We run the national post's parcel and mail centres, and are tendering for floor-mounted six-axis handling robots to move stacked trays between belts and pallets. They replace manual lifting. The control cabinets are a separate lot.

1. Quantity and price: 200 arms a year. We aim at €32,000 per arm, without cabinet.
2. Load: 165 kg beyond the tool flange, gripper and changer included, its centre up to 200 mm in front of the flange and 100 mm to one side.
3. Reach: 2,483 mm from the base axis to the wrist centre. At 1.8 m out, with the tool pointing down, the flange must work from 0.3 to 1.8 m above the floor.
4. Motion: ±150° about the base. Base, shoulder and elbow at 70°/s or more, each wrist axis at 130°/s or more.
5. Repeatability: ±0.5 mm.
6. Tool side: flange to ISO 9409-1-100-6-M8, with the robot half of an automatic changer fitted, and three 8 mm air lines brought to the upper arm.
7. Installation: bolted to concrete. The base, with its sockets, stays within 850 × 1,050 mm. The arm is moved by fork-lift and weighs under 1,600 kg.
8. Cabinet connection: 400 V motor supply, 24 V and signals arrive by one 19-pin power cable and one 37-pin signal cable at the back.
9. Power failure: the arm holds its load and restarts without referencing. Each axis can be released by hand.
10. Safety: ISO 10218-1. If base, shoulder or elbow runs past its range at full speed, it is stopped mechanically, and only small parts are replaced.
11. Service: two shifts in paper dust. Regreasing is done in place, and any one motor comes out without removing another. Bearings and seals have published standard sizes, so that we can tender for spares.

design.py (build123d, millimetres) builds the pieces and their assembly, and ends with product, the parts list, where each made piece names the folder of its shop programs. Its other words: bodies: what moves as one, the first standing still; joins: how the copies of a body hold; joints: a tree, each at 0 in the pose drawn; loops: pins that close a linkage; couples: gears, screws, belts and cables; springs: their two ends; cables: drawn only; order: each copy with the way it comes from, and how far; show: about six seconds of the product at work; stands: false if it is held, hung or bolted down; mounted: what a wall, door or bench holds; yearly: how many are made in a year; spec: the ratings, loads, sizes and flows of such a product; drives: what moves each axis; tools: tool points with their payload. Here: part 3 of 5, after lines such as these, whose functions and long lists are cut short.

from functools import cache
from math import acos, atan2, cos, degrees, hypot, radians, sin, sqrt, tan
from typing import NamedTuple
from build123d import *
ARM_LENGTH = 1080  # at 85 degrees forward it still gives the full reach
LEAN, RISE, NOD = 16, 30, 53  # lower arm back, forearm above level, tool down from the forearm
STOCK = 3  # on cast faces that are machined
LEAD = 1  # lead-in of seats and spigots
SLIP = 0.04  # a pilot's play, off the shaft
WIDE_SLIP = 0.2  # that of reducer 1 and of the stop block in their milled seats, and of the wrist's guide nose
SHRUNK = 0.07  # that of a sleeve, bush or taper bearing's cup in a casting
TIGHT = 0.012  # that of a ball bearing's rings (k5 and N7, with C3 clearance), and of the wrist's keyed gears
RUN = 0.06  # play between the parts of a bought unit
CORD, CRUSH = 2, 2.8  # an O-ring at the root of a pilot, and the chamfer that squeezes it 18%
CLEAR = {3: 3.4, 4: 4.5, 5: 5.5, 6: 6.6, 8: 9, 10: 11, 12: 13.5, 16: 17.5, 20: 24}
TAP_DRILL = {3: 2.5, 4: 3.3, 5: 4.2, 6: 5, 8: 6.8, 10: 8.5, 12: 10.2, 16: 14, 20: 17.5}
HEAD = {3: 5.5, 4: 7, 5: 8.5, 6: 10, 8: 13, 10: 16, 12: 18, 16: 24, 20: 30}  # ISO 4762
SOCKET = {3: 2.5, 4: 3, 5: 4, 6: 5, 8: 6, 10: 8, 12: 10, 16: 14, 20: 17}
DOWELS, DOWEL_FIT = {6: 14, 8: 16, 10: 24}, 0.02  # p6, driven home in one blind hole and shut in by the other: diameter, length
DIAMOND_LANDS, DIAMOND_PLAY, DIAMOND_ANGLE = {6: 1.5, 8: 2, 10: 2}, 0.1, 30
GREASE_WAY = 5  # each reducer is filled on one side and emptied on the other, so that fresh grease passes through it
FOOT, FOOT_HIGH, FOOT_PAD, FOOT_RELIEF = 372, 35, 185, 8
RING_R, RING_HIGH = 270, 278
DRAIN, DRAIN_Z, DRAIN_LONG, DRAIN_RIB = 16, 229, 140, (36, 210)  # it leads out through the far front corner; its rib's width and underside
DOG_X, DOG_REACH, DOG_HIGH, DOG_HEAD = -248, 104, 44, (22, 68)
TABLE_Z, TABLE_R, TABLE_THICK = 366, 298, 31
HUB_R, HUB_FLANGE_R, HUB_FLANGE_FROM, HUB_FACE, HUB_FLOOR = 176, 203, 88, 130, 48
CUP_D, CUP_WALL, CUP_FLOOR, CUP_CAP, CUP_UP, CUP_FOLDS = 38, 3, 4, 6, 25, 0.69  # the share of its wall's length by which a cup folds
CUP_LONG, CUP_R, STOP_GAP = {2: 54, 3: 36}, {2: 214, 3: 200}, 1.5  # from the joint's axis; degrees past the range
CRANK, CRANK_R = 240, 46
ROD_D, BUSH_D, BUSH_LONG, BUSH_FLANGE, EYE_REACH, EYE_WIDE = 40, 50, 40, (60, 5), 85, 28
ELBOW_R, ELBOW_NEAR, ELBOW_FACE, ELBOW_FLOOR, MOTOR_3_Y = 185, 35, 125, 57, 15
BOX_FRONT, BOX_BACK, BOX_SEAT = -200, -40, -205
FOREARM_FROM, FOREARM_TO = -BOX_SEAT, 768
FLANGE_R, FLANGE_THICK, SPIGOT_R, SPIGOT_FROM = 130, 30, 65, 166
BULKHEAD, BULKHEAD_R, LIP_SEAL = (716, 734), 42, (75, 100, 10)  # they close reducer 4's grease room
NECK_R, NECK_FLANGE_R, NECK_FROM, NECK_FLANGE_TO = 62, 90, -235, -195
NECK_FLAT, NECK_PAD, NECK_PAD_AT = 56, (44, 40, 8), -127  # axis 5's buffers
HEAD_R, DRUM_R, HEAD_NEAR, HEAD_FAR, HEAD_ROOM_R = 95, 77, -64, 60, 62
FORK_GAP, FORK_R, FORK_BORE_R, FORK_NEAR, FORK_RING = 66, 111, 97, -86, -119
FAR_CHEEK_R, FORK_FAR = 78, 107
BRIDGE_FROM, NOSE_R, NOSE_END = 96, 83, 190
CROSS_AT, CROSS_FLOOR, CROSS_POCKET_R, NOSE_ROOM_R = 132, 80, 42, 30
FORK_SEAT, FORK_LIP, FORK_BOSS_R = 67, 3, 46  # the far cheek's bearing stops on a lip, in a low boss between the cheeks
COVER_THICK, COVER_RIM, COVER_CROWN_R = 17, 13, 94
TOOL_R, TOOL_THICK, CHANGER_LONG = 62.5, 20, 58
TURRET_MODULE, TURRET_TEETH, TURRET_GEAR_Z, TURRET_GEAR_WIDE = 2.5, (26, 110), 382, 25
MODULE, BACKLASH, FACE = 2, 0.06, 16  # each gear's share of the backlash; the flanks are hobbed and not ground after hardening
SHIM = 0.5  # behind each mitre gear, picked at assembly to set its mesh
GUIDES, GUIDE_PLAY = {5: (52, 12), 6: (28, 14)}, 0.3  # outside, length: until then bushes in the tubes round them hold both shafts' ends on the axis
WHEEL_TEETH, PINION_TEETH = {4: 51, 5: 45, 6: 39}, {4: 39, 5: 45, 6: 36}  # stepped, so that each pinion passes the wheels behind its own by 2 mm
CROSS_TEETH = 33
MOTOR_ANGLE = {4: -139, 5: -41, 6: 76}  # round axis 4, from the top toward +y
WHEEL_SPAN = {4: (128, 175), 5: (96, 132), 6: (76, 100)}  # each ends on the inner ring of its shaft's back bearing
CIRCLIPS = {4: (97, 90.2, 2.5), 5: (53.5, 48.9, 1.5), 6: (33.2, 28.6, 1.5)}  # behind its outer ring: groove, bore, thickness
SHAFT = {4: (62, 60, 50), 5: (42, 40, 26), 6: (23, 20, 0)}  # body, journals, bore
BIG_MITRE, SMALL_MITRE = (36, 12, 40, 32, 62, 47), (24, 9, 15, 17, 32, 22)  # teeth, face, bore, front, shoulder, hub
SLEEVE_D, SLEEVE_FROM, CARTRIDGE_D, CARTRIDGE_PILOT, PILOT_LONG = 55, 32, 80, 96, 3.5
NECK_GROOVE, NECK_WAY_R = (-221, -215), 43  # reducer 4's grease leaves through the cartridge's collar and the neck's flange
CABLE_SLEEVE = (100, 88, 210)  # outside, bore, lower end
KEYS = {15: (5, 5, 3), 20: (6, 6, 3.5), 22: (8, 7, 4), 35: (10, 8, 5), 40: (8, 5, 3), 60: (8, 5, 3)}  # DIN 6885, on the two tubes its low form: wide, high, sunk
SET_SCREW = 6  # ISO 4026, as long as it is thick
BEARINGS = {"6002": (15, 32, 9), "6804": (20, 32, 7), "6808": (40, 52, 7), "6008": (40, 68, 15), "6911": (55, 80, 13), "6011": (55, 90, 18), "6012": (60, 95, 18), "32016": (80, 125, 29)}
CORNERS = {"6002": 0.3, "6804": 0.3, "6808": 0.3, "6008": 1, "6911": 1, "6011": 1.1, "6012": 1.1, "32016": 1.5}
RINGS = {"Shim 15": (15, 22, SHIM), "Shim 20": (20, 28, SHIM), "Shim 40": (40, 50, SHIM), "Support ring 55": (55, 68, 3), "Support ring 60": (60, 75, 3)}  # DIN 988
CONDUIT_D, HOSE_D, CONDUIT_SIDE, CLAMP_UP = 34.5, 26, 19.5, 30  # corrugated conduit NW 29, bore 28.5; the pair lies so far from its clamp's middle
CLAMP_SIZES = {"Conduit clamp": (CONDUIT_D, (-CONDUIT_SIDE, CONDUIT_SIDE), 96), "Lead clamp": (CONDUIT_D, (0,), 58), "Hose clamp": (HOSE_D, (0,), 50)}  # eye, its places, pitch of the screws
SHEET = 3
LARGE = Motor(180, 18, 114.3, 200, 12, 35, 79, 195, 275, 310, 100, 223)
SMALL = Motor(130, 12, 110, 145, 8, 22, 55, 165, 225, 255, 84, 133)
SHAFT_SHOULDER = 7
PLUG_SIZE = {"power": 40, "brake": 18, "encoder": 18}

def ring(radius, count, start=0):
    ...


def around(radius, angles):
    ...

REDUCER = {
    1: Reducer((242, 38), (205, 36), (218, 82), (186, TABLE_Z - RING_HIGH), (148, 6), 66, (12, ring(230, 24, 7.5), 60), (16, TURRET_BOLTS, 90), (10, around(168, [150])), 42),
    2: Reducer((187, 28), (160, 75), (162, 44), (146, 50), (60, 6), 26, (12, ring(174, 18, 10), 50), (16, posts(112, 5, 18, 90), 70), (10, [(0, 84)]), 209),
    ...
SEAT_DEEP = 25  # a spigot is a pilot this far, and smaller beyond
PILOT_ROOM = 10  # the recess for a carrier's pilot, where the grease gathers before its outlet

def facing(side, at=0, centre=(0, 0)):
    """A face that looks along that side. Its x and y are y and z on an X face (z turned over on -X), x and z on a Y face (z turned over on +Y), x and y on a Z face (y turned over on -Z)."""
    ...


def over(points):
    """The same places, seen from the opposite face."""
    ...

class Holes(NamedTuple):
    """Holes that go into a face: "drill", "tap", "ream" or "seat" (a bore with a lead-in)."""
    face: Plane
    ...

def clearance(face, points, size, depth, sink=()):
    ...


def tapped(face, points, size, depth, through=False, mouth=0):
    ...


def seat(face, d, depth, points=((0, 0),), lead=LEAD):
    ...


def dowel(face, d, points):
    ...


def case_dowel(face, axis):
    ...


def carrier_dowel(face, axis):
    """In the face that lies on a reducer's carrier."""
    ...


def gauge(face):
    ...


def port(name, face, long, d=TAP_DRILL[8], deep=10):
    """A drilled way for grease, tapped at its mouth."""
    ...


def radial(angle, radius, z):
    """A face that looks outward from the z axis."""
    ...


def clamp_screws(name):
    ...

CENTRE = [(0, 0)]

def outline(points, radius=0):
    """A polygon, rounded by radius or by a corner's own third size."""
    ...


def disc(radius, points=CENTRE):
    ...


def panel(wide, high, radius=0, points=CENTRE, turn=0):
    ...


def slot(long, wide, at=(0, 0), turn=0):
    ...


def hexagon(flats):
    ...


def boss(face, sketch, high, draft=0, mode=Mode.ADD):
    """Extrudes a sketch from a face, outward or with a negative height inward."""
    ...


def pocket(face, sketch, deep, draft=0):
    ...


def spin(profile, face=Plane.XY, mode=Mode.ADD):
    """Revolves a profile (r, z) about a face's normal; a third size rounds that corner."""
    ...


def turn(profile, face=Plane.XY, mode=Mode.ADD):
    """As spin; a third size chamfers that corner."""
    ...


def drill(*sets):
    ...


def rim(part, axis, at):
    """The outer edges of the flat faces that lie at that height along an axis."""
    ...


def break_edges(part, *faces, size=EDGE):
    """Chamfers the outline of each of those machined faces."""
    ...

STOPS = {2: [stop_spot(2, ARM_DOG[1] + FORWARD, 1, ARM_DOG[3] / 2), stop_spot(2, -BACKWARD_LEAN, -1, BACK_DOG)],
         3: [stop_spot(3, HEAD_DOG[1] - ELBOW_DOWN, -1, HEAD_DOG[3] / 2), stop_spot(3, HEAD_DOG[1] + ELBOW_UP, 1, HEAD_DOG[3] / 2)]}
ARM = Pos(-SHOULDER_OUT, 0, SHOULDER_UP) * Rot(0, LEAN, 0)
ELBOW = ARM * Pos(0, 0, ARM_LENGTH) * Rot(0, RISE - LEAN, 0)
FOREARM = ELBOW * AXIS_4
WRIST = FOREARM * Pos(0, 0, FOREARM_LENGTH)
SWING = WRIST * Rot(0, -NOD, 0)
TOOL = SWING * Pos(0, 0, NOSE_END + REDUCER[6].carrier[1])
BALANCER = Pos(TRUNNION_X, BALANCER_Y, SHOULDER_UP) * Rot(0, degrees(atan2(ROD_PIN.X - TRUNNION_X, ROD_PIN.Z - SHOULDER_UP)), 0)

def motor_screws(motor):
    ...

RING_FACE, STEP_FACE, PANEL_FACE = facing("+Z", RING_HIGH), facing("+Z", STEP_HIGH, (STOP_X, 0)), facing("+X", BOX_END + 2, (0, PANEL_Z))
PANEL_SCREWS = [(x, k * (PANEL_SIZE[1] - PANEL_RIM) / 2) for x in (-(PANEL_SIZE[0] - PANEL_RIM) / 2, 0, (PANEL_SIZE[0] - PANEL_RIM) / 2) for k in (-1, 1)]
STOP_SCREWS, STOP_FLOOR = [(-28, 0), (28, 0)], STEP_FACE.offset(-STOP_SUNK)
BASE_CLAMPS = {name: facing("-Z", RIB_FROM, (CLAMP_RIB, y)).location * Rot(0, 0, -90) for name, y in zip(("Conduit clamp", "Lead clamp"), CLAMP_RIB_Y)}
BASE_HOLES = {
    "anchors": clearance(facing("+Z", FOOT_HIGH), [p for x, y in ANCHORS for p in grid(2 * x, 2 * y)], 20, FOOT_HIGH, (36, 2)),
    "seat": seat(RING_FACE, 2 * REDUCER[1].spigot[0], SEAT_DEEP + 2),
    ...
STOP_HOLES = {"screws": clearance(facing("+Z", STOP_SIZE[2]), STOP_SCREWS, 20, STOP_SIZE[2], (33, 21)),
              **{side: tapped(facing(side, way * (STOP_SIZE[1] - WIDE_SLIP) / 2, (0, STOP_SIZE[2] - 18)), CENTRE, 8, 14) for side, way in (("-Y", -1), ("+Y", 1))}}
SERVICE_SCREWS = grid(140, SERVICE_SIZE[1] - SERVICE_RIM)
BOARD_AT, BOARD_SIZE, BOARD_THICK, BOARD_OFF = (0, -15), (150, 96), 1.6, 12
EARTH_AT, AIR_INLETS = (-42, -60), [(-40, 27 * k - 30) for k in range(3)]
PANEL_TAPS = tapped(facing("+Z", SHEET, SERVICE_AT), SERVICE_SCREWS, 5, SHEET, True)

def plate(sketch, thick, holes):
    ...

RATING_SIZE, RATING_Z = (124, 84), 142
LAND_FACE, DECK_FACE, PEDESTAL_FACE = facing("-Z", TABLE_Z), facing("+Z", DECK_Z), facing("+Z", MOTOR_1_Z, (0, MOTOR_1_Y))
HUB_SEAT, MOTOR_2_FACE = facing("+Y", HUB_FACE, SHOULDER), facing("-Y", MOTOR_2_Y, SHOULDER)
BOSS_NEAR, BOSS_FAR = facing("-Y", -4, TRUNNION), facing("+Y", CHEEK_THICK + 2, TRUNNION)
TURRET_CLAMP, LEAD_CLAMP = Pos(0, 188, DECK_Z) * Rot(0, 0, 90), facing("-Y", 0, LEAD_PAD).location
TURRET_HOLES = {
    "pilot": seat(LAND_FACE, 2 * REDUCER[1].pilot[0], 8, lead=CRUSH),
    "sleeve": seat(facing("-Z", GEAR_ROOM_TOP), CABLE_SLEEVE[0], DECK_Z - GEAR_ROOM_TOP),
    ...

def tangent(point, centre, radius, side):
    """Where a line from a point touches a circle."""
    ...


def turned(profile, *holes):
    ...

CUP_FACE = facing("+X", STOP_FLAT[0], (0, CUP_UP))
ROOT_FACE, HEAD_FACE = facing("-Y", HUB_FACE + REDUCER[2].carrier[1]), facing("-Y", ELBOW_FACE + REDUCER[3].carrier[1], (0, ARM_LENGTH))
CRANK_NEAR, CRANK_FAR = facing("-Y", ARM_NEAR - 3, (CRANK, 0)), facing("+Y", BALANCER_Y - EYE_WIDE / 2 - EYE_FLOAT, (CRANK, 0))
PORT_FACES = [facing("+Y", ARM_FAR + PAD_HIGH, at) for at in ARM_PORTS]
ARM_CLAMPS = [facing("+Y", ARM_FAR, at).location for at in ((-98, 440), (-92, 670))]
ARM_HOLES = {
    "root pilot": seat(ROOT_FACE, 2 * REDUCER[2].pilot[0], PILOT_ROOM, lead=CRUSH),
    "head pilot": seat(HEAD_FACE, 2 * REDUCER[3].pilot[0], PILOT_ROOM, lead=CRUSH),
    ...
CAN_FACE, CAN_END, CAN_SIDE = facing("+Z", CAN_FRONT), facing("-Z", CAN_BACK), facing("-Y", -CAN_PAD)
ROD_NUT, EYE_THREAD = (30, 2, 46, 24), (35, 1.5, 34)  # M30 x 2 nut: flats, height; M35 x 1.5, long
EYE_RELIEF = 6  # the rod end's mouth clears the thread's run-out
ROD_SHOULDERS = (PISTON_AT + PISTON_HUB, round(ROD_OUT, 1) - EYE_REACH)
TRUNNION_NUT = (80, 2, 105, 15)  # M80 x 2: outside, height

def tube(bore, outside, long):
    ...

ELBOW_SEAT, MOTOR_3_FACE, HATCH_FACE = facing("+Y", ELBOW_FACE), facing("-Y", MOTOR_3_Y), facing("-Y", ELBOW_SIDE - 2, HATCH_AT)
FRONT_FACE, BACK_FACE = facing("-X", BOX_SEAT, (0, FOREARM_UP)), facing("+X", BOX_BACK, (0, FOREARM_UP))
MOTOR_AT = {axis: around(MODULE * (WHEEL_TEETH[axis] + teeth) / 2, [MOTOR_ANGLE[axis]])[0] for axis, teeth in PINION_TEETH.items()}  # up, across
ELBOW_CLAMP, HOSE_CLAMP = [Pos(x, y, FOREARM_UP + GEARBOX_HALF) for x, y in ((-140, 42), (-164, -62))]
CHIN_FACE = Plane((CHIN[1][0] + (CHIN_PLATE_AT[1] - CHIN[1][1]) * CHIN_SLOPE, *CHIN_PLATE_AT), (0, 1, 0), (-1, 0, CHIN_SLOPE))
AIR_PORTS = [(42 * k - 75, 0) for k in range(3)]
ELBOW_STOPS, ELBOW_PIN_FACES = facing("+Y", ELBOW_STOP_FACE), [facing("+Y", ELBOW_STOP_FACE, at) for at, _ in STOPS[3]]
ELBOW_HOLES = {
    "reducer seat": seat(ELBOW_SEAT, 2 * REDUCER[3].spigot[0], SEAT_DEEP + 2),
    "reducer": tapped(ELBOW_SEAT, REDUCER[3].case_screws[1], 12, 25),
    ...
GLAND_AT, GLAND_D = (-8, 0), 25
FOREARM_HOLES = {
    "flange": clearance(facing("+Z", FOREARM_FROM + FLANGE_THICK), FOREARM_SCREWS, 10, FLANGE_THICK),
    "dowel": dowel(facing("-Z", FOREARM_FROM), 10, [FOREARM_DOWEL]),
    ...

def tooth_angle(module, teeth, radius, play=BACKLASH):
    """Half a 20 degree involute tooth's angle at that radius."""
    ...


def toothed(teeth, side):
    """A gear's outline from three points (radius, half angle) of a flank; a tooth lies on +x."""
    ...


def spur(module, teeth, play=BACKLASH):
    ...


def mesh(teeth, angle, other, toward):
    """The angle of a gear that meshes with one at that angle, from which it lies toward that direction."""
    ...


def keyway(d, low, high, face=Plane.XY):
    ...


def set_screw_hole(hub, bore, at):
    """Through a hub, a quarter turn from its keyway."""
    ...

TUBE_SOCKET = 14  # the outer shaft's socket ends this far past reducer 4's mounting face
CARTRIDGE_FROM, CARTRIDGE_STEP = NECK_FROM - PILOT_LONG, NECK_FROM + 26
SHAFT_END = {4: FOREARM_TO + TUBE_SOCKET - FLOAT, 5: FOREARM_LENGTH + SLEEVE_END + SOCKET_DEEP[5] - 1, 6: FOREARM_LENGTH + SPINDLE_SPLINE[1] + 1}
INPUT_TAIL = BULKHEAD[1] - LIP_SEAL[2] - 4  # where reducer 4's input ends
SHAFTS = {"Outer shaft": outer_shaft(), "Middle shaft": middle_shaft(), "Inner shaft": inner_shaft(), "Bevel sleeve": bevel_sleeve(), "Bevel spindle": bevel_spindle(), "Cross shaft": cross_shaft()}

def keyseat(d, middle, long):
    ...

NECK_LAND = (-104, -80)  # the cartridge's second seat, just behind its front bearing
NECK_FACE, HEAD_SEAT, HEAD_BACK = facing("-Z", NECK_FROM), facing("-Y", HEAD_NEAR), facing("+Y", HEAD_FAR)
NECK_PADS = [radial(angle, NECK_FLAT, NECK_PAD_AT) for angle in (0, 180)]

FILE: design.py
WRIST_HOLES = {
    "cartridge": seat(NECK_FACE, CARTRIDGE_PILOT, CARTRIDGE_STEP - NECK_FROM, lead=CRUSH),
    "flange": clearance(facing("+Z", NECK_FLANGE_TO), REDUCER[4].output_screws[1], 8, NECK_FLANGE_TO - NECK_FROM),
    "land": Holes(facing("-Z", NECK_LAND[0] - 4), CENTRE, CARTRIDGE_D, NECK_LAND[1] - NECK_LAND[0] + 13, "ream", True),
    "carrier dowel": carrier_dowel(NECK_FACE, 4),
    "case dowel": case_dowel(HEAD_SEAT, 5),
    "zero 4": gauge(radial(90, NECK_FLANGE_R, NECK_FROM + 20)),
    **port("neck grease", radial(135, NECK_FLANGE_R, sum(NECK_GROOVE) / 2), NECK_FLANGE_R - CARTRIDGE_PILOT / 2 + 1),
    "zero 5": gauge(radial(90, NECK_R, NECK_PAD_AT)),
    "reducer seat": seat(HEAD_SEAT, 2 * REDUCER[5].spigot[0], REDUCER[5].spigot[1] + 1),
    "reducer": tapped(HEAD_SEAT, REDUCER[5].case_screws[1], 8, 14),
    "sleeve": seat(HEAD_BACK, SLEEVE_D, 20),
    **{side: tapped(facing(side, way * DRUM_R, (25, 0)), CENTRE, 8, DRUM_R - HEAD_ROOM_R + 1, True) for side, way in (("-X", -1), ("+X", 1))},  # grease in and out, between the cheeks
}


def wrist_casting(stock=0):
    with BuildPart() as wrist:
        spin([(0, NECK_FROM - stock), (NECK_FLANGE_R, NECK_FROM - stock), (NECK_FLANGE_R, NECK_FLANGE_TO, 2), (NECK_R, NECK_FLANGE_TO, 5), (NECK_R, -106, 4), (NECK_R - 8, -92), (NECK_R - 8, -40), (0, -40)])
        spin([(0, HEAD_NEAR - stock), (HEAD_R, HEAD_NEAR - stock), (HEAD_R, HEAD_NEAR + 26, 6), (DRUM_R, HEAD_NEAR + 42, 6), (DRUM_R, HEAD_FAR - 8, 10), (38, HEAD_FAR - 8), (36, HEAD_FAR + stock), (0, HEAD_FAR + stock)], facing("+Y"))
        for face in NECK_PADS:
            boss(face, panel(2 * NECK_R, NECK_PAD[1] + 24, 0, [(0, 2)]), NECK_R, mode=Mode.SUBTRACT)
        # cored rooms
        mouth, port = REDUCER[5].spigot[0] - STOCK, SLEEVE_D / 2 - STOCK
        spin([(0, HEAD_NEAR - stock), (mouth, HEAD_NEAR - stock), (mouth, HEAD_NEAR + 18), (HEAD_ROOM_R, HEAD_NEAR + 18), (HEAD_ROOM_R, HEAD_FAR - 20, 4), (port, HEAD_FAR - 20), (port, HEAD_FAR + stock), (0, HEAD_FAR + stock)], facing("+Y"), Mode.SUBTRACT)
        wide, land, clear = CARTRIDGE_D / 2 + 3, CARTRIDGE_D / 2 - STOCK, CARTRIDGE_D / 2 + 1
        spin([(0, NECK_FROM - stock), (wide, NECK_FROM - stock), (wide, NECK_LAND[0] - 6), (land, NECK_LAND[0]), (land, NECK_LAND[1] + 3), (clear, NECK_LAND[1] + 7), (clear, -58), (39.5, -54), (39.5, -40), (0, -40)], mode=Mode.SUBTRACT)
    return wrist.part


def make_wrist_housing():
    with BuildPart() as wrist:
        add(wrist_casting())
        break_edges(wrist, NECK_FACE, HEAD_SEAT)
        drill(*WRIST_HOLES.values())
    return wrist.part


RING_SEAT, FAR_FACE, NOSE_FACE, FLOOR_FACE = facing("-Y", FORK_RING), facing("+Y", FORK_FAR), facing("+Z", NOSE_END), facing("+Y", CROSS_FLOOR)
RING_CIRCLE = (FORK_R + FORK_BORE_R - 1) / 2
RING_SCREWS, RING_DOWEL = ring(RING_CIRCLE, 12, 5), around(RING_CIRCLE, [20])
NOSE_PORT_AT = NOSE_END - REDUCER[6].spigot[1] - 9
LID_R = CROSS_POCKET_R + 14
GEAR_COVER_SCREWS = [(way * (LID_R - 7), -at) for way in (-1, 1) for at in (0, CROSS_AT / 2, CROSS_AT)] + [(0, LID_R - 7), (0, -CROSS_AT - LID_R + 7)]
SWING_HOLES = {
    "ring": seat(RING_SEAT, 2 * FORK_BORE_R, -FORK_GAP - FORK_RING),
    "cover": tapped(RING_SEAT, RING_SCREWS, 6, 14),
    "fixture": Holes(RING_SEAT, RING_SCREWS[6::2], TAP_DRILL[6], -FORK_GAP - FORK_RING, "drill", True),  # three go through, and hold it on the mill
    "reducer seat": seat(NOSE_FACE, 2 * REDUCER[6].spigot[0], REDUCER[6].spigot[1] + 1),
    "reducer": tapped(NOSE_FACE, REDUCER[6].case_screws[1], 6, 17),
    "bearing": seat(FLOOR_FACE, BEARINGS["6911"][1] - TIGHT, CROSS_FLOOR - FORK_SEAT),
    "collar": seat(FLOOR_FACE, SLEEVE_D + 5, CROSS_FLOOR - HEAD_FAR, [(0, -CROSS_AT)]),
    "sleeve": seat(facing("+Y", HEAD_FAR), SLEEVE_D, HEAD_FAR - 12, [(0, -CROSS_AT)]),
    "idler": Holes(FLOOR_FACE, [(0, -CROSS_AT / 2)], 12, CROSS_FLOOR - FORK_GAP, "ream", True),
    "gear cover": tapped(FAR_FACE, GEAR_COVER_SCREWS, 5, 12),
    "ring dowel": dowel(RING_SEAT, 6, RING_DOWEL),
    "case dowel": case_dowel(NOSE_FACE, 6),
    "zero 5": gauge(facing("+Y", CROSS_FLOOR + 8, (0, -(LID_R + FAR_CHEEK_R - 4) / 2))),
    "zero 6": gauge(radial(60, NOSE_R, NOSE_END - 12)),
    **port("nose in", radial(0, NOSE_R, NOSE_PORT_AT), NOSE_R - NOSE_ROOM_R + 1),
    **port("nose out", radial(180, NOSE_R, NOSE_PORT_AT), NOSE_R - NOSE_ROOM_R + 1),
    **{f"gears {name}": tapped(facing(side, way * LID_R, (FORK_FAR - 10, at)), CENTRE, 8, LID_R - CROSS_POCKET_R, True) for name, side, way, at in (("in", "+X", 1, CROSS_AT / 4), ("out", "-X", -1, 3 * CROSS_AT / 4))},
}
WRIST_SWING = 125


def gear_track(radius):
    """Round the three spur gears in the far cheek."""
    return slot(CROSS_AT + 2 * radius, 2 * radius, (0, -CROSS_AT / 2), 90)


def cheek_side(radius, end, half):
    """A cheek of the fork: round about axis 5, and straight to the nose."""
    with BuildSketch() as side:
        Circle(radius)
        add(outline([tangent((half, end), (0, 0), radius, -1), (half, end, 6), (-half, end, 6), tangent((-half, end), (0, 0), radius, 1)]))
    return side.sketch


def swing_cheek(radius, y0, y1, edge_at):
    with BuildPart() as cheek:
        boss(facing("-Y", y0), cheek_side(radius, NOSE_END - 42, 66), y0 - y1)
        fillet(rim(cheek, Axis.Y, edge_at), 4)
    return cheek.part


def swing_casting(stock=0):
    free, slope = NECK_R + 3, radians(180 - WRIST_SWING)  # the bridge clears the neck at the end of axis 5's range
    half = lambda at: (at * sin(slope) - free) / cos(slope)
    with BuildPart() as swing:
        spin([(0, BRIDGE_FROM), (NOSE_R, BRIDGE_FROM), (NOSE_R, NOSE_END + stock), (0, NOSE_END + stock)])
        for way in (-1, 1):
            boss(facing("-Y", -NOSE_R - 1), outline([(way * half(BRIDGE_FROM - 1), BRIDGE_FROM - 1), (way * half(NOSE_END), NOSE_END), (way * half(NOSE_END), BRIDGE_FROM - 1)]), -2 * NOSE_R - 2, mode=Mode.SUBTRACT)
        boss(facing("+Y", -FORK_GAP), disc(HEAD_R + 4), FORK_GAP - 22, mode=Mode.SUBTRACT)  # clears the wrist housing's flange
        add(swing_cheek(FORK_R, FORK_NEAR, -FORK_GAP, FORK_NEAR))
        add(swing_cheek(FAR_CHEEK_R, FORK_GAP, CROSS_FLOOR + 8, CROSS_FLOOR + 8))
        boss(RING_SEAT.offset(stock), disc(FORK_R), FORK_RING - FORK_NEAR - 6 - stock)
        boss(FAR_FACE.offset(stock), gear_track(LID_R), FORK_GAP - FORK_FAR - stock)
        boss(facing("-Y", FORK_GAP), disc(FORK_BOSS_R), FORK_GAP - FORK_SEAT + FORK_LIP, 30)
        # cored rooms
        pocket(RING_SEAT.offset(stock), disc(FORK_BORE_R - STOCK), -FORK_GAP - FORK_RING + stock)
        pocket(FAR_FACE.offset(stock), gear_track(CROSS_POCKET_R - stock), FORK_FAR - CROSS_FLOOR)
        pocket(FAR_FACE, disc(BEARINGS["6911"][1] / 2 - 4), FORK_FAR - FORK_SEAT + FORK_LIP)
        pocket(FAR_FACE, disc(SLEEVE_D / 2 - STOCK, [(0, -CROSS_AT)]), FORK_FAR - 12)
        floor = NOSE_END - REDUCER[6].spigot[1] - 1
        spin([(0, CROSS_AT - 12), (NOSE_ROOM_R, CROSS_AT - 12, 4), (NOSE_ROOM_R, floor + stock), (REDUCER[6].spigot[0] - STOCK, floor + stock), (REDUCER[6].spigot[0] - STOCK, NOSE_END + stock), (0, NOSE_END + stock)], mode=Mode.SUBTRACT)
    return swing.part


def make_swing_body():
    with BuildPart() as swing:
        add(swing_casting())
        drill(*SWING_HOLES.values())
    return swing.part


COVER_SPIGOT = 4  # it centres the fork on reducer 5
COVER_PROFILE = [(0, REDUCER[5].pilot[1] + 1), (REDUCER[5].pilot[0], REDUCER[5].pilot[1] + 1), (REDUCER[5].pilot[0], 0, CRUSH), (FORK_BORE_R - 8, 0), (FORK_BORE_R - 8, -COVER_SPIGOT), (FORK_BORE_R - SLIP, -COVER_SPIGOT, LEAD), (FORK_BORE_R - SLIP, 0),
                 (FORK_R, 0, 0.5), (FORK_R, COVER_RIM, LEAD), (COVER_CROWN_R + 3, COVER_RIM), (COVER_CROWN_R, COVER_THICK), (0, COVER_THICK)]

COVER_HOLES = {
    "carrier": clearance(facing("+Z", COVER_THICK), REDUCER[5].output_screws[1], 8, COVER_THICK, (14, 8)),
    "ring": clearance(facing("+Z", COVER_RIM), RING_SCREWS, 6, COVER_RIM, (10.5, 6)),
    "carrier dowel": carrier_dowel(facing("-Z"), 5),
    "ring dowel": dowel(facing("-Z"), 6, over(RING_DOWEL)),
    "grease": tapped(facing("+Z", COVER_THICK), CENTRE, 8, COVER_THICK - REDUCER[5].pilot[1] - 1, True),
}
# Tool face: ISO 9409-1-100-6-M8
TOOL_SCREWS, TOOL_DOWEL, TOOL_RECESS = ring(50, 6, 30), [(50, 0)], (63, 6)
TOOL_PROFILE = [(0, PILOT_ROOM), (REDUCER[6].pilot[0], PILOT_ROOM), (REDUCER[6].pilot[0], 0, CRUSH), (TOOL_R, 0, 0.5), (TOOL_R, TOOL_THICK, LEAD), (TOOL_RECESS[0] / 2, TOOL_THICK, LEAD), (TOOL_RECESS[0] / 2, TOOL_THICK - TOOL_RECESS[1]), (0, TOOL_THICK - TOOL_RECESS[1])]
TOOL_HOLES = {
    "carrier": clearance(facing("+Z", TOOL_THICK), REDUCER[6].output_screws[1], 8, TOOL_THICK, (14, 9)),
    "tool": tapped(facing("+Z", TOOL_THICK), TOOL_SCREWS, 8, TOOL_THICK, True),
    "dowel": dowel(facing("+Z", TOOL_THICK), 8, TOOL_DOWEL),
    "carrier dowel": carrier_dowel(facing("-Z"), 6),
    "zero 6": gauge(radial(60, TOOL_R, 7)),
    **port("grease", radial(120, TOOL_R, 7), TOOL_R - REDUCER[6].pilot[0] + 1, GREASE_WAY, deep=8),
}
GEAR_COVER_THICK = 4


def make_wrist_cover():
    return turned(COVER_PROFILE, *COVER_HOLES.values())


def make_tool_flange():
    return turned(TOOL_PROFILE, *TOOL_HOLES.values())


def make_gear_cover():
    return plate(gear_track(LID_R), GEAR_COVER_THICK, [(GEAR_COVER_SCREWS, CLEAR[5])])


# ---------------------------------------------------------------- bought parts


@cache
def make_screw(size, long):
    """ISO 4762, class 12.9, put in with threadlocker."""
    with BuildPart() as screw:
        turn([(0, -long), (size / 2, -long, 0.6), (size / 2, 0), (HEAD[size] / 2, 0), (HEAD[size] / 2, size, size / 10), (0, size)])
        pocket(Plane.XY.offset(size), hexagon(SOCKET[size]), 0.55 * size)
    return screw.part


def make_set_screw():
    with BuildPart() as screw:
        turn([(0, -SET_SCREW), (SET_SCREW / 2, -SET_SCREW, 0.6), (SET_SCREW / 2, 0), (0, 0)])
        pocket(Plane.XY, hexagon(SET_SCREW / 2), 2.3)
    return screw.part


def make_nut(d, flats, high):
    with BuildPart() as nut:
        boss(Plane.XY, hexagon(flats), high)
        boss(Plane.XY, disc(d / 2), high, mode=Mode.SUBTRACT)
    return nut.part


WASHERS = {5: (5.5, 18, 2), 6: (6.4, 25, 2), 8: (9, 28, 3), 12: (13.5, 44, 4), 16: (17, 50, 3)}  # large plain washers: bore, outside, thick


def make_ring(name):
    bore, outside, thick = RINGS[name]
    return tube(bore + 0.1, outside, thick)


def make_dowel(d):
    """A diamond pin: a round shank, and a head whose lands lie on y."""
    long, shank, head, land = DOWELS[d], (d + DOWEL_FIT) / 2, (d - DIAMOND_PLAY) / 2, DIAMOND_LANDS[d] / 2
    reach, slope = sqrt(head ** 2 - land ** 2), tan(radians(DIAMOND_ANGLE))
    waist, tip = land + reach * slope, reach + land / slope
    with BuildSketch() as relief:
        Circle(d)
        add(outline([(waist, 0), (0, tip), (-waist, 0), (0, -tip)]), mode=Mode.SUBTRACT)
    with BuildPart() as pin:
        turn([(0, 0), (shank, 0, d / 10), (shank, long / 2), (head, long / 2), (head, long, d / 10), (0, long)])
        pocket(Plane.XY.offset(long), relief.sketch, long / 2)
    return pin.part


def make_circlip(axis):  # a ring of even width without lugs
    groove, bore, thick = CIRCLIPS[axis]
    with BuildPart() as clip:
        add(tube(bore, groove, thick))
        boss(Plane.XY, panel(groove / 2, groove / 4, 0, [(groove / 2, 0)]), thick, mode=Mode.SUBTRACT)
    return clip.part


def make_trunnion_nut():
    d, _, outside, high = TRUNNION_NUT
    with BuildPart() as nut:
        turn([(d / 2, 0), (outside / 2 - 5, 0), (outside / 2, 3), (outside / 2, high, LEAD), (d / 2, high)])
        for angle in range(0, 360, 90):
            boss(Plane.XY, panel(7, 8, 0, around(outside / 2, [angle]), angle), high, mode=Mode.SUBTRACT)
    return nut.part


def make_lip_seal(size):
    """Its lip looks toward +z, and is drawn as it lies on the shaft."""
    bore, outside, wide = size[0] / 2, size[1] / 2, size[2]
    return turned([(bore + 1, 0), (outside, 0, 0.5), (outside, wide), (outside - 3, wide), (outside - 3, 3), (bore + 3, 3), (bore + 3, wide - 1), (bore + 1, wide - 1), (bore, wide - 2.5), (bore, wide - 3.5), (bore + 1, 3)])


def make_key(d, long):
    with BuildPart() as key:
        boss(facing("+X", d / 2 - KEYS[d][2]), slot(long, KEYS[d][0], turn=90), KEYS[d][1])
    return key.part


def make_bearing(kind, ring_name):
    (bore, outside, wide), corner = BEARINGS[kind], CORNERS[kind]
    split, shield = (bore + 0.32 * (outside - bore)) / 2, (bore + 0.7 * (outside - bore)) / 2
    floor, low, high = split - 0.04 * (outside - bore), 0.38 * wide, 0.62 * wide
    race = lambda play: [(split + play, low + play), (floor + play, low + play), (floor + play, high - play), (split + play, high - play)]
    if ring_name == "inner":
        return turned([(bore / 2, 0, corner), (split, 0), *race(0), (split, wide), (bore / 2, wide, corner)])
    return turned([(split + RUN, 0.3), (shield, 0.3), (shield, 0), (outside / 2, 0, corner), (outside / 2, wide, corner), (shield, wide), (shield, wide - 0.3), (split + RUN, wide - 0.3), *race(RUN)[::-1]])


def make_rod_bush():
    bore, bush, (flange, thick) = (ROD_D + 0.1) / 2, (BUSH_D + SHRUNK) / 2, BUSH_FLANGE
    return turned([(bore, thick - BUSH_LONG, LEAD), (bush, thick - BUSH_LONG, LEAD), (bush, 0), (flange / 2, 0), (flange / 2, thick), (bore, thick, LEAD)])


def make_o_ring(bore, cord):
    with BuildPart() as seal:
        Torus((bore + cord) / 2, cord / 2)
    return seal.part


O_RING, O_GROOVE, O_AT = 3, 2.5, -7  # cord, depth of its groove, place on a spigot


def reducer_holes(axis):
    r = REDUCER[axis]
    size, points, _ = r.output_screws
    return clearance(facing("+Z", r.flange[1]), r.case_screws[1], r.case_screws[0], r.flange[1]), tapped(facing("+Z", r.carrier[1]), points, size, 2 * size + 1)


def carrier_side(r, play):
    """Where the carrier runs in the case, on its two main bearings."""
    low, waist, high = r.spigot[0] - 16 + play, r.carrier[0] + 6 + play, r.carrier[0] + play
    return [(low, -r.spigot[1]), (low, 4 - play), (waist, 4 - play), (waist, 12 + play), (high, 12 + play)]


def make_reducer_case(axis):
    r = REDUCER[axis]
    pilot = r.spigot[0] - (WIDE_SLIP if axis == 1 else SLIP) / 2
    tail = [(pilot, -SEAT_DEEP, LEAD), (pilot - 6, -SEAT_DEEP), (pilot - 6, -r.spigot[1])] if r.spigot[1] > SEAT_DEEP else [(pilot, -r.spigot[1], LEAD)]
    groove = [(pilot, O_AT + 2), (r.spigot[0] - O_GROOVE, O_AT + 2), (r.spigot[0] - O_GROOVE, O_AT - 2), (pilot, O_AT - 2)]
    return turned([*carrier_side(r, RUN), (r.carrier[0] + RUN, r.body[1]), (r.body[0], r.body[1], LEAD), (r.body[0], r.flange[1]), (r.flange[0], r.flange[1], LEAD), (r.flange[0], 0, LEAD), (pilot, 0), *groove, *tail], reducer_holes(axis)[0], case_dowel(facing("-Z"), axis))


def input_side(axis, play):
    """Where a reducer's own input shaft runs in the carrier."""
    bore = REDUCER[axis].bore - play
    return [(bore, 14 + play), (bore + 3, 14 + play), (bore + 3, 22 - play), (bore, 22 - play)]


def make_reducer_carrier(axis):
    r = REDUCER[axis]
    top, (pilot, high), low = r.carrier[1], r.pilot, -r.spigot[1]
    face = [(pilot - SLIP / 2, top), (pilot - SLIP / 2, top + high, 0.5)] if high > 0 else [(pilot, top), (pilot, top + high)]
    sleeve = CABLE_SLEEVE[0] / 2
    inside = {1: [(r.bore, top + high), *input_side(axis, 0)[::-1], (r.bore, 0), (sleeve + 0.1, 0), (sleeve + 0.1, -18), (sleeve + O_GROOVE, -18), (sleeve + O_GROOVE, -22), (sleeve + 0.1, -22), (sleeve + 0.1, low)],
              4: [(r.bore, top + high, LEAD), *input_side(axis, 0)[::-1], (r.bore, low)]}.get(axis)
    way = Holes(facing("-Z", low), [(0, NECK_WAY_R + 1 if axis == 4 else r.bore + 8)], GREASE_WAY, (top + high if inside else 30) - low, "drill", True)
    inside = inside or [(GREASE_WAY / 2, top + high), (GREASE_WAY / 2, 33), (r.bore + 11, 33), (r.bore + 11, 28), (r.bore, 28), *input_side(axis, 0)[::-1], (r.bore, low)]
    return turned([*carrier_side(r, 0), (r.carrier[0], top, LEAD), *face, *inside], reducer_holes(axis)[1], dowel(facing("+Z", top), *r.dowel), way)


def make_centre_gear():
    bore, low = CABLE_SLEEVE[0] / 2 + 2, TURRET_GEAR_Z - RING_HIGH
    with BuildPart() as centre:
        turn([(bore, 2), (REDUCER[1].bore - RUN, 2), *input_side(1, RUN), (REDUCER[1].bore - RUN, low), (bore, low)])
        boss(Plane.XY.offset(low), spur(TURRET_MODULE, TURRET_TEETH[1]), TURRET_GEAR_WIDE)
        boss(Plane.XY.offset(low), disc(bore), TURRET_GEAR_WIDE, mode=Mode.SUBTRACT)
    return centre.part


INPUT_END, INPUT_BORE_TO = {2: 215, 3: 120}, LARGE.shaft_end + 2  # from the motor's flange
INPUT_SCREW_AT = INPUT_BORE_TO + 14


def make_input_gear(axis):
    """The splined input of reducers 2 and 3, on the motor's shaft."""
    r, end = REDUCER[axis].bore - 1, INPUT_END[axis]
    with BuildPart() as pinion:
        turn([(LARGE.shaft / 2, SHAFT_SHOULDER, LEAD), (r, SHAFT_SHOULDER), (r, end, LEAD), (10, end), (10, INPUT_SCREW_AT), (CLEAR[12] / 2, INPUT_SCREW_AT), (CLEAR[12] / 2, INPUT_BORE_TO), (LARGE.shaft / 2, INPUT_BORE_TO)])
        keyway(LARGE.shaft, SHAFT_SHOULDER, INPUT_BORE_TO)
    return pinion.part


def make_hollow_input():
    r, tail, land = REDUCER[4], INPUT_TAIL - FOREARM_TO, LIP_SEAL[0] / 2
    with BuildPart() as hollow:
        turn([(SHAFT[4][1] / 2, tail, LEAD), (land, tail, 2), (land, -r.spigot[1]), (r.bore - RUN, -r.spigot[1]), *input_side(4, RUN), (r.bore - RUN, 27), (24, 27), (24, TUBE_SOCKET), (SHAFT[4][1] / 2, TUBE_SOCKET)])
        keyway(SHAFT[4][1], tail, TUBE_SOCKET)
    return hollow.part


MITRE_WHEEL = (*BIG_MITRE[:2], 20, BIG_MITRE[3], -HEAD_NEAR - REDUCER[5].spigot[1] - 1, 34)
STUB = {5: (MITRE_WHEEL, -HEAD_NEAR, 6, 12), 6: (SMALL_MITRE, NOSE_END - CROSS_AT, 5, 12)}  # its mitre gear, apex to mounting face, end screw, key
MITRE_HOLE = set_screw_hole(BIG_MITRE[2] + 16, BIG_MITRE[2], BIG_MITRE[4] - 12)


def stub_hole(axis):
    mitre, apex, screw, _ = STUB[axis]
    return tapped(facing("-Z", mitre[3] + 1 - apex), CENTRE, screw, 16)


def stub_key(axis):
    """Diameter, middle from the apex, length."""
    (_, _, d, front, back, _), _, _, long = STUB[axis]
    return d, (front + 1 + back) / 2, long


def make_input_shaft(axis):
    (_, _, d, front, back, _), apex, *_ = STUB[axis]
    bore, (_, middle, long) = REDUCER[axis].bore - RUN, stub_key(axis)
    with BuildPart() as stub:
        turn([(0, front + 1 - apex), ((d + TIGHT) / 2, front + 1 - apex, 0.5), ((d + TIGHT) / 2, back - apex), (bore, back - apex), *input_side(axis, RUN), (bore, 27), (0, 27)])
        keyseat(d, middle - apex, long)
        drill(stub_hole(axis))
    return stub.part


def make_mitre(mitre, *holes):
    """A straight mitre gear, its apex at the origin; a tooth and the keyway lie on +x."""
    teeth, face, bore, front, seated, hub = mitre
    cone, lean, back = MODULE * teeth / 2 * sqrt(2), sqrt(0.5), seated - SHIM
    spot = lambda along, up: ((along + up) * lean, (along - up) * lean)  # radius, height
    side = []
    for up in (-1.25 * MODULE, 0, MODULE):
        r, z = spot(cone, up)
        side.append((r / z, tooth_angle(MODULE, teeth / lean, cone + up) / lean))
    small = (cone - face) / cone
    toe, heel = spot(cone - face, MODULE * small * 1.05), spot(cone, MODULE * 1.05)
    with BuildPart() as wheel:
        loft([Plane.XY.offset(z) * toothed(teeth, [(r * z, half) for r, half in side]) for z in (toe[1] - 1, spot(cone, -2 * MODULE)[1] + 1)], ruled=True)
        spin([(0, front), (toe[0] + toe[1] - front, front), toe, heel, spot(cone, -2 * MODULE), (0, spot(cone, -2 * MODULE)[1])], mode=Mode.INTERSECT)
        shoulder = spot(cone, -2 * MODULE)
        turn([(0, shoulder[1]), (min(shoulder[0] - 2, bore / 2 + 8), shoulder[1]), (min(shoulder[0] - 2, bore / 2 + 8), back - 1), (hub / 2, back - 1), (hub / 2, back), (0, back)])
        boss(Plane.XY, disc(bore / 2), back, mode=Mode.SUBTRACT)
        keyway(bore, 0, back)
        drill(*holes)
    return wheel.part


def socket_faces(m):
    """Where the plugs go on a motor: name, face, plug size."""
    side = m.square / 2 + 4
    brake = [("brake", facing("+X", side, (0, 12 - m.brake)))] if m is LARGE else []
    faces = [("power", facing("+X", side, (0, -m.socket))), *brake, ("encoder", facing("+X", m.cap / 2 + 4, (0, -(m.brake + m.long) / 2 - 1)))]
    return [(name, face, PLUG_SIZE[name]) for name, face in faces]


def plug_thread(size):
    return round(0.7 * size), round(0.35 * size)  # diameter, length


def sockets_on(m, part):
    front, back = {"stator": (0, m.body), "brake": (m.body, m.brake), "encoder": (m.brake, m.long)}[part]
    return [(face, size) for _, face, size in socket_faces(m) if front < -face.origin.Z < back]


def sockets(m, part):
    for face, size in sockets_on(m, part):
        boss(face, panel(size + 2, size + 2, 3), -14)
        boss(face, disc(plug_thread(size)[0] / 2), plug_thread(size)[1])


def make_stator(m):
    """Flange and laminated stator, with tapped holes for the large motor's tie bolts."""
    half, bore = m.square / 2, 0.29 * m.square
    with BuildSketch() as section:
        Rectangle(m.square - 6, m.square - 6)
        chamfer(section.vertices(), 0.2 * m.square)
        add(disc(HEAD[m.screw] / 2 + 5, motor_screws(m)), mode=Mode.SUBTRACT)
        for angle in range(0, 360, 90):
            add(panel(3, 0.3 * m.square, 0, around(half - 3, [angle]), angle), mode=Mode.SUBTRACT)
    with BuildPart() as stator:
        boss(Plane.XY, panel(m.square, m.square, 0.07 * m.square), -m.plate)
        turn([(0, 0), (m.pilot / 2 - SLIP / 2, 0), (m.pilot / 2 - SLIP / 2, SHAFT_SHOULDER - 1, 0.5), (0, SHAFT_SHOULDER - 1)])
        boss(Plane.XY.offset(-m.plate), section.sketch, m.plate - m.body)
        journal = m.shaft / 2 + 4 + RUN
        turn([(0, -m.body), (journal, -m.body), (journal, 14 - m.body - RUN), (bore, 14 - m.body - RUN), (bore, -m.plate - 8 + RUN), (journal, -m.plate - 8 + RUN), (journal, SHAFT_SHOULDER), (0, SHAFT_SHOULDER)], mode=Mode.SUBTRACT)
        sockets(m, "stator")
        drill(motor_holes(m), *[tie_holes(m)] * (m is LARGE))
    return stator.part


def motor_holes(m):
    return clearance(facing("-Z", -m.plate), motor_screws(m), m.screw, m.plate)


def tie_holes(m):
    return tapped(facing("-Z", -m.body), ring(m.square / 2 + 3, 4, 58), 5, 14)


def brake_holes(m):
    return tapped(facing("-Z", -m.brake), ring(m.square / 2 - 13, 4, 30), 5, 14)


def shaft_hole(m):
    return tapped(facing("+Z", m.shaft_end), CENTRE, m.screw, 2.75 * m.screw)


def make_rotor(m):
    """Shaft with key, magnets, brake disc and encoder disc."""
    journal, drum, nose, disc_at = m.shaft / 2 + 4, 0.29 * m.square - 1, m.shaft / 2 - SLIP / 4, -m.body - 24
    with BuildPart() as rotor:
        turn([(0, m.shaft_end), (nose, m.shaft_end, LEAD), (nose, SHAFT_SHOULDER), (journal, SHAFT_SHOULDER), (journal, -m.plate - 8), (drum, -m.plate - 8), (drum, 14 - m.body), (journal, 14 - m.body), (journal, disc_at), (drum, disc_at), (drum, disc_at - 6), (6, disc_at - 6),
              (6, -m.brake - 10), (m.cap / 4, -m.brake - 10), (m.cap / 4, -m.brake - 12), (0, -m.brake - 12)])
        with Locations((0, 0, (SHAFT_SHOULDER + m.shaft_end) / 2 - 2)):
            add(make_key(m.shaft, m.shaft_end - 20))
        drill(shaft_hole(m))
    return rotor.part


def make_brake(m):
    """The round housing with the spring brake's magnet."""
    r, room = m.square / 2 - 3, 0.29 * m.square + 2
    with BuildPart() as brake:
        spin([(room, -m.body), (r, -m.body), (r, -m.brake, 5), (8, -m.brake), (8, -m.body - 30.3), (room, -m.body - 30.3)])
        sockets(m, "brake")
        drill(brake_holes(m))
    return brake.part


def make_encoder(m):
    r = m.cap / 2
    with BuildPart() as encoder:
        spin([(r - 12, -m.brake), (r + 5, -m.brake), (r + 5, -m.brake - 5), (r, -m.brake - 5), (r - 1, -m.long, 5), (0, -m.long), (0, -m.brake - 16), (r - 12, -m.brake - 16)])
        sockets(m, "encoder")
    return encoder.part


def plug_mouth(size):
    """Where the lead leaves an angled plug, toward +x."""
    return 1.6 * size, 0, (2.4 if size == PLUG_SIZE["power"] else 1.35) * size


def make_plug(size):
    (d, long), (reach, _, high), bend = plug_thread(size), plug_mouth(size), 0.7 * size
    with BuildPart() as plug:
        turn([(d / 2, 0), (size / 2 + 1, 0, LEAD), (size / 2 + 1, 0.55 * size, LEAD), (0.47 * size, 0.55 * size), (0.47 * size, high - bend), (0, high - bend), (0, long + 1), (d / 2, long + 1)])
        revolve(Plane.XY.offset(high - bend) * disc(0.44 * size), Axis((bend, 0, high - bend), (0, 1, 0)), 90)
        turn([(0, bend), (size / 2, bend, LEAD), (size / 2, reach - 0.3 * size), (0.33 * size, reach), (0, reach)], facing("+X", 0, (0, high)))
    return plug.part


def make_inlet(d, circles):
    """A keyed round socket for the cable from the cabinet."""
    with BuildPart() as inlet:
        turn([(0, -24), (d / 2, -24, LEAD), (d / 2, 0), (d / 2 + 6, 0), (d / 2 + 6, 5), (d / 2 - 1, 5), (d / 2 - 1, 26, LEAD), (d / 2 - 4, 26), (d / 2 - 4, 8), (0, 8)])
        boss(Plane.XY.offset(8), disc(2.5 / circles, CENTRE + [p for k in range(1, circles + 1) for p in ring(d / 3.2 * k / circles, 6 * k)]), 12)
        boss(Plane.XY.offset(8), panel(3, 4, 0, [(d / 2 - 5, 0)]), 16)
    return inlet.part


def make_button():
    """A push button that lies below its guard."""
    return turned([(0, -18), (3.5, -18), (3.5, 0), (10, 0), (10, 9), (8.5, 9), (8.5, 2), (4, 2), (4, 7, 0.5), (0, 7)])


def make_spacer():
    return make_nut(4, 7, BOARD_OFF)


def make_nipple():
    """DIN 71412 A, M8."""
    with BuildPart() as nipple:
        spin([(0, -6), (4, -6), (4, 0), (2.4, 0), (2.4, 8), (3.3, 9.5), (3.3, 11), (2, 13), (0, 13)])
        boss(Plane.XY, hexagon(11), 5)
    return nipple.part


def make_grease_plug():
    with BuildPart() as plug:
        turn([(0, -6), (4, -6, 0.6), (4, 0), (0, 0)])
        boss(Plane.XY, hexagon(11), 6)
    return plug.part


def make_drain_plug():
    with BuildPart() as plug:
        turn([(0, -12), (DRAIN / 2, -12, LEAD), (DRAIN / 2, 0), (0, 0)])
        pocket(Plane.XY, hexagon(DRAIN / 2), 6)
    return plug.part


AIR_BORE, AIR_TAIL = 4, 30


def make_coupling():
    """A quick coupling for the tool's air; the tube goes on its tail."""
    with BuildPart() as coupling:
        turn([(0, -AIR_TAIL), (3, -AIR_TAIL, 0.4), (3, -10), (4, -10), (4, 0), (7, 0), (7, 14), (10, 14), (10, 30, 2), (4, 30), (4, 18), (0, 18)])
        boss(Plane.XY, hexagon(19), 8)
        pocket(Plane.XY.offset(18), disc(AIR_BORE / 2), 18 + AIR_TAIL)
    return coupling.part


def make_gland():
    with BuildPart() as gland:
        turn([(9, -12), (GLAND_D / 2, -12), (GLAND_D / 2, 0), (17, 0), (17, 20, 3), (HOSE_D / 2 + 0.2, 20), (HOSE_D / 2 + 0.2, 4), (9, 4)])
    return gland.part


CLAMP_FOOT = 8


def clamp_holes(name):
    return clearance(facing("+Z", CLAMP_FOOT), clamp_screws(name), 6, CLAMP_FOOT)


def make_clamp(name):
    """Its eyes run along y."""
    d, eyes, pitch = CLAMP_SIZES[name]
    r = d / 2 + 4.5
    half = max(eyes) + r
    with BuildPart() as clamp:
        boss(Plane.XY, panel(pitch + 16, 28, 5), CLAMP_FOOT)
        boss(facing("-Y", -12), outline([(-half, 0), (half, 0), (half, CLAMP_UP + r, r - 1), (-half, CLAMP_UP + r, r - 1)]), -24)
        pocket(facing("-Y", -14), disc(d / 2 + 0.1, [(x, CLAMP_UP) for x in eyes]), 28)
        drill(clamp_holes(name))
    return clamp.part


def make_buffer(d, high, stud):
    return turned([(0, -1.5 * stud), (stud / 2, -1.5 * stud), (stud / 2, 0), (d / 2, 0), (d / 2, high, 5), (0, high)])


def make_stop_cap():
    stem = CUP_D / 2 - CUP_WALL + 0.1
    return turned([(0, -5), (stem, -5, LEAD), (stem, 0), (CUP_D / 2, 0), (CUP_D / 2, CUP_CAP, 2), (0, CUP_CAP)])


def make_wrist_buffer():
    return plate(panel(*NECK_PAD[:2], 4), NECK_PAD[2], [])


def make_rod_end(part):
    """The eye about the origin, its bore along y, its shank toward -z."""
    ball, half, eye = 26.5, EYE_WIDE / 2, 11.5
    radius = ball if part == "ball" else ball + RUN
    with BuildPart() as end:
        if part == "ball":
            Sphere(radius, rotation=(90, 0, 0))
            spin([(ROD_D / 2, -half), (ball + 1, -half), (ball + 1, half), (ROD_D / 2, half)], facing("+Y"), Mode.INTERSECT)
        else:
            turn([(0, -eye), (CRANK_R, -eye, 2), (CRANK_R, eye, 2), (0, eye)], facing("+Y"))
            turn([(0, -32), (11, -32), (25, -50), (25, -EYE_REACH, LEAD), (EYE_THREAD[0] / 2 + 0.5, -EYE_REACH), (EYE_THREAD[0] / 2 + 0.5, EYE_RELIEF - EYE_REACH), (EYE_THREAD[0] / 2, EYE_RELIEF - EYE_REACH), (EYE_THREAD[0] / 2, EYE_THREAD[2] + 2 - EYE_REACH), (0, EYE_THREAD[2] + 2 - EYE_REACH)])
            Sphere(radius, rotation=(90, 0, 0), mode=Mode.SUBTRACT)
    return end.part


CHANGER_HOLES = clearance(facing("+Z", CHANGER_LONG), TOOL_SCREWS, 8, CHANGER_LONG, (14, 16))


def make_tool_changer():
    with BuildPart() as changer:
        turn([(0, 1 - TOOL_RECESS[1]), (TOOL_RECESS[0] / 2 - SLIP / 2, 1 - TOOL_RECESS[1], LEAD), (TOOL_RECESS[0] / 2 - SLIP / 2, 0), (TOOL_R, 0, LEAD), (TOOL_R, 44), (TOOL_R + 2, 44), (TOOL_R + 2, CHANGER_LONG, 2), (38, CHANGER_LONG), (38, CHANGER_LONG - 3), (24, CHANGER_LONG - 3), (24, CHANGER_LONG + 6, 3), (0, CHANGER_LONG + 6)])
        boss(Plane.XY.offset(CHANGER_LONG), disc(5, [(-57, 0), (57, 0)]), 9)
        for at in (16, 36):
            boss(facing("+X", TOOL_R - 2, (0, at)), hexagon(13), 8 + at / 4)
        drill(CHANGER_HOLES, dowel(facing("-Z"), 8, TOOL_DOWEL), Holes(facing("-Y", -TOOL_R, (0, 22)), CENTRE, 12, 6))
    return changer.part


# ---------------------------------------------------------------- where things lie


def spun(angle):
    return Rot(0, 0, angle)


def into(face):
    """A motor's place on its pad."""
    return face.location * Rot(180, 0, 0)


PANEL = PANEL_FACE.location
SERVICE = PANEL * PANEL_TAPS.face.location
BOARD = SERVICE * Pos(*BOARD_AT, -BOARD_OFF) * Rot(180, 0, 0)
RATING = Pos(-FOOT, 0, FOOT_RELIEF) * Rot(0, 1, 0) * facing("-X", 0, (0, RATING_Z - FOOT_RELIEF)).location
STOP, DOG = STOP_FLOOR.location, Pos(DOG_X, 0, TABLE_Z - DOG_HIGH)
CASE = {1: RING_FACE.location, 2: HUB_SEAT.location, 3: ELBOW * ELBOW_SEAT.location, 4: FOREARM * Pos(0, 0, FOREARM_TO), 5: WRIST * HEAD_SEAT.location, 6: SWING * NOSE_FACE.location}
CARRIER = {**CASE, 2: ARM * facing("+Y", HUB_FACE).location, 3: ARM * facing("+Y", ELBOW_FACE, (0, ARM_LENGTH)).location, 5: SWING * HEAD_SEAT.location}
MOTOR = {1: into(PEDESTAL_FACE), 2: into(MOTOR_2_FACE), 3: ELBOW * into(MOTOR_3_FACE), **{axis: FOREARM * Pos(*at, -BOX_BACK) for axis, at in MOTOR_AT.items()}}
MOTOR_SIZE = {axis: LARGE if axis < 4 else SMALL for axis in MOTOR}
STATOR = {axis: place * spun(-90 * (axis == 4)) for axis, place in MOTOR.items()}
PLUG_TURN = {1: (90, 0), 2: (0, 0), 3: (180, 180), 4: (0, 0), 5: (90, 180), 6: (90, 0)}  # power plug, the others
ROTOR = {**MOTOR, 1: MOTOR[1] * spun(-mesh(TURRET_TEETH[1], 0, TURRET_TEETH[0], -90)), **{axis: MOTOR[axis] * spun(mesh(WHEEL_TEETH[axis], 0, teeth, MOTOR_ANGLE[axis])) for axis, teeth in PINION_TEETH.items()}}
BACKWARD = WRIST * Rot(180, 0, 0)
MITRE_WHEEL_TURN = 180 / BIG_MITRE[0]
INPUT_5 = WRIST * facing("-Y").location * spun(MITRE_WHEEL_TURN)
CROSS = SWING * facing("+Y").location  # the nose lies toward its -y
CROSS_TURN = [NOD + 180 / SMALL_MITRE[0]]
for _ in range(2):
    CROSS_TURN.append(mesh(CROSS_TEETH, CROSS_TURN[-1], CROSS_TEETH, -90))
CROSS_SEATS = [CROSS * Pos(0, -at) for at in (0, CROSS_AT / 2, CROSS_AT)]
CROSS_1, IDLER, CROSS_2 = [place * spun(angle) for place, angle in zip(CROSS_SEATS, CROSS_TURN)]
INPUT_6 = SWING * Pos(0, 0, CROSS_AT) * spun(90 + 180 / SMALL_MITRE[0] - (CROSS_TURN[2] + 90))
LID = BALANCER * CAN_FACE.location
TRUNNION_SHAFT = BALANCER * CAN_SIDE.location
CAP = BOSS_NEAR.location
EYE = BALANCER * Pos(0, 0, ROD_SHOULDERS[1] + EYE_REACH)
PIN = ARM * CRANK_NEAR.location
HATCH = ELBOW * HATCH_FACE.location
CHIN_PLATE = ELBOW * CHIN_FACE.location
WRIST_COVER = SWING * RING_SEAT.location
CHANGER = TOOL * Pos(0, 0, TOOL_THICK)
GEAR_COVER = SWING * FAR_FACE.location  # put on with sealant
COVERS = [*[ARM * face.location for face in PORT_FACES], BALANCER * CAN_END.location]
CLAMPS = {  # piece, body, place
    "turret": ("Conduit clamp", "turret", TURRET_CLAMP), **{f"arm {k + 1}": ("Conduit clamp", "lower arm", ARM * place) for k, place in enumerate(ARM_CLAMPS)},
    "elbow": ("Conduit clamp", "elbow", ELBOW * ELBOW_CLAMP), "base": ("Conduit clamp", "base", BASE_CLAMPS["Conduit clamp"]),
    "base leads": ("Lead clamp", "base", BASE_CLAMPS["Lead clamp"]), "turret leads": ("Lead clamp", "turret", LEAD_CLAMP), "hose": ("Hose clamp", "elbow", ELBOW * HOSE_CLAMP),
}
AIR_SEATS = [*[CHIN_PLATE * Pos(*at) for at in AIR_PORTS], *[PANEL * Pos(*at) for at in AIR_INLETS]]
STOP_PINS = [face * Pos(x, -z) * spun(-looks) for axis, face in ((2, HUB_SEAT.location), (3, ELBOW * ELBOW_STOPS.location)) for (x, z), looks in STOPS[axis]]
CUPS = [place * CUP_FACE.location for place in STOP_PINS]
CUP_CAPS = [place * Pos(0, 0, CUP_LONG[axis]) for place, axis in zip(CUPS, (2, 2, 3, 3))]
CIRCLIP_AT = {axis: FOREARM * Pos(0, 0, WHEEL_SPAN[axis][1] - thick) for axis, (*_, thick) in CIRCLIPS.items()}
GUIDE_AT = {axis: FOREARM * Pos(0, 0, SHAFT_END[axis - 1] - long) for axis, (_, long) in GUIDES.items()}
PLUGS = {(axis, name): STATOR[axis] * face.location * spun(PLUG_TURN[axis][name != "power"]) for axis, m in MOTOR_SIZE.items() for name, face, _ in socket_faces(m)}

STATOR_BODY = {1: "turret", 2: "turret", 3: "elbow", 4: "elbow", 5: "elbow", 6: "elbow"}
CASE_BODY = {1: "base", 2: "turret", 3: "elbow", 4: "elbow", 5: "wrist", 6: "swing"}
CARRIER_BODY = {1: "turret", 2: "lower arm", 3: "lower arm", 4: "wrist", 5: "swing", 6: "flange"}


class Seal(NamedTuple):
    """O-rings in the chamfers of seats."""
    frames: list
    bodies: list
    d: float

    def bore(self):
        return int(2 * self.d - 0.5) / 2

    def places(self):
        return [frame * Pos(0, 0, 0.41 * CORD) for frame in self.frames]

SEALS = {
    "Large motor seal": Seal([MOTOR[axis] for axis in (1, 2, 3)], [STATOR_BODY[axis] for axis in (1, 2, 3)], LARGE.pilot),
    "Small motor seal": Seal([MOTOR[axis] for axis in (4, 5, 6)], [STATOR_BODY[axis] for axis in (4, 5, 6)], SMALL.pilot),
    "Turret seal": Seal([into(LAND_FACE)], ["turret"], TURRET_HOLES["pilot"].d),
    "Root seal": Seal([ARM * into(ROOT_FACE)], ["lower arm"], ARM_HOLES["root pilot"].d),
    "Head seal": Seal([ARM * into(HEAD_FACE)], ["lower arm"], ARM_HOLES["head pilot"].d),
    "Flange seal": Seal([TOOL], ["flange"], 2 * REDUCER[6].pilot[0]),
    "Forearm seal": Seal([ELBOW * into(FRONT_FACE)], ["elbow"], 2 * SPIGOT_R),
    "Neck seal": Seal([WRIST * into(NECK_FACE)], ["wrist"], CARTRIDGE_PILOT),
    "Wrist cover seal": Seal([WRIST_COVER], ["swing"], 2 * REDUCER[5].pilot[0]),
}


class Fitting(NamedTuple):
    """Copies of a small bought part that go in together, each against its own z."""
    piece: str
    body: str
    places: list
    travel: float


def screws(body, frame, holes, size, long, kind="Screw"):
    return Fitting(f"{kind} M{size}x{long}", body, [frame * place for place in holes.places()], long + 8)


def on_plate(points, thick):
    return Holes(facing("+Z", thick), points, 0, 0)


def end_screw(name, body, place, size, long):
    """A screw and a large washer that hold a gear or pin on."""
    return {f"{name} washer": Fitting(f"Washer M{size}", body, [place], 25), f"{name} screw": Fitting(f"Screw M{size}x{long}", body, [place * Pos(0, 0, WASHERS[size][2])], long + 8)}


def keys(name, body, frame, *seats):
    return {f"{name} key {k + 1}": Fitting(f"Key {KEYS[d][0]}x{KEYS[d][1]}x{long} on {d}", body, [frame * Pos(0, 0, middle)], 12) for k, (d, middle, long) in enumerate(seats or SHAFTS[name.rstrip(" 12")].keys)}


def grease(name, body, frame, *sets):
    """A nipple in a room's first port, and a plug in its outlet."""
    places = [frame * place for holes in sets for place in holes.places()]
    return {f"{name} {kind}": Fitting(f"Grease {kind}", body, [place], 15) for kind, place in zip(("nipple", "plug"), places)}


def outlet(name, body, frame, holes):
    """A plug on a reducer's output side."""
    return {f"{name} plug": Fitting("Grease plug", body, [frame * place for place in holes.places()], 15)}


def shim(name, body, frame, mitre):
    return {f"{name} shim": Fitting(f"Shim {mitre[2]}", body, [frame * Pos(0, 0, mitre[4]) * FLIP], mitre[4] - mitre[3] + 10)}


def set_screw(body, frame, holes, bore):
    """Its point bears on the shaft."""
    return Fitting(f"Set screw M{SET_SCREW}x{SET_SCREW}", body, [frame * holes.face.offset(bore / 2 + SET_SCREW - holes.face.origin.Y).location], 12)


HERE, FLIP = Location(), Rot(180, 0, 0)
PAINTED, PLATED = "Painted screw", "Zinc screw"
HOUSINGS = {1: ("Base-1", HERE, BASE_HOLES["dowel"]), 2: ("Turret-1", HERE, TURRET_HOLES["case dowel"]), 3: ("Elbow housing-1", ELBOW, ELBOW_HOLES["case dowel"]),
            4: ("Forearm-1", FOREARM, FOREARM_HOLES["case dowel"]), 5: ("Wrist housing-1", WRIST, WRIST_HOLES["case dowel"]), 6: ("Swing body-1", SWING, SWING_HOLES["case dowel"])}
PINNED = {  # the body, and the copy that the dowels are driven into, with its frame and holes
    **{f"case dowel {axis}": (CASE_BODY[axis], *housing) for axis, housing in HOUSINGS.items()},
    **{f"carrier dowel {axis}": (CARRIER_BODY[axis], f"Reducer {axis} carrier-1", CARRIER[axis], dowel(facing("+Z", r.carrier[1]), *r.dowel)) for axis, r in REDUCER.items()},
    "forearm dowel": ("elbow", "Elbow housing-1", ELBOW, ELBOW_HOLES["forearm dowel"]),
    "ring dowel": ("swing", "Swing body-1", SWING, SWING_HOLES["ring dowel"]),
}
SMALL_MITRES = {"shaft 6": BACKWARD, "cross shaft 1": CROSS_1, "cross shaft 2": CROSS_2, "input 6": INPUT_6}
FITTINGS = {
    "anchors": Fitting("Anchor", "base", BASE_HOLES["anchors"].places(), 50),
    "stop": screws("base", STOP, STOP_HOLES["screws"], 20, 60),
    "panel": screws("base", PANEL, on_plate(PANEL_SCREWS, SHEET), 6, 12, PLATED),
    "service": screws("base", SERVICE, on_plate(SERVICE_SCREWS, SHEET), 5, 12, PLATED),
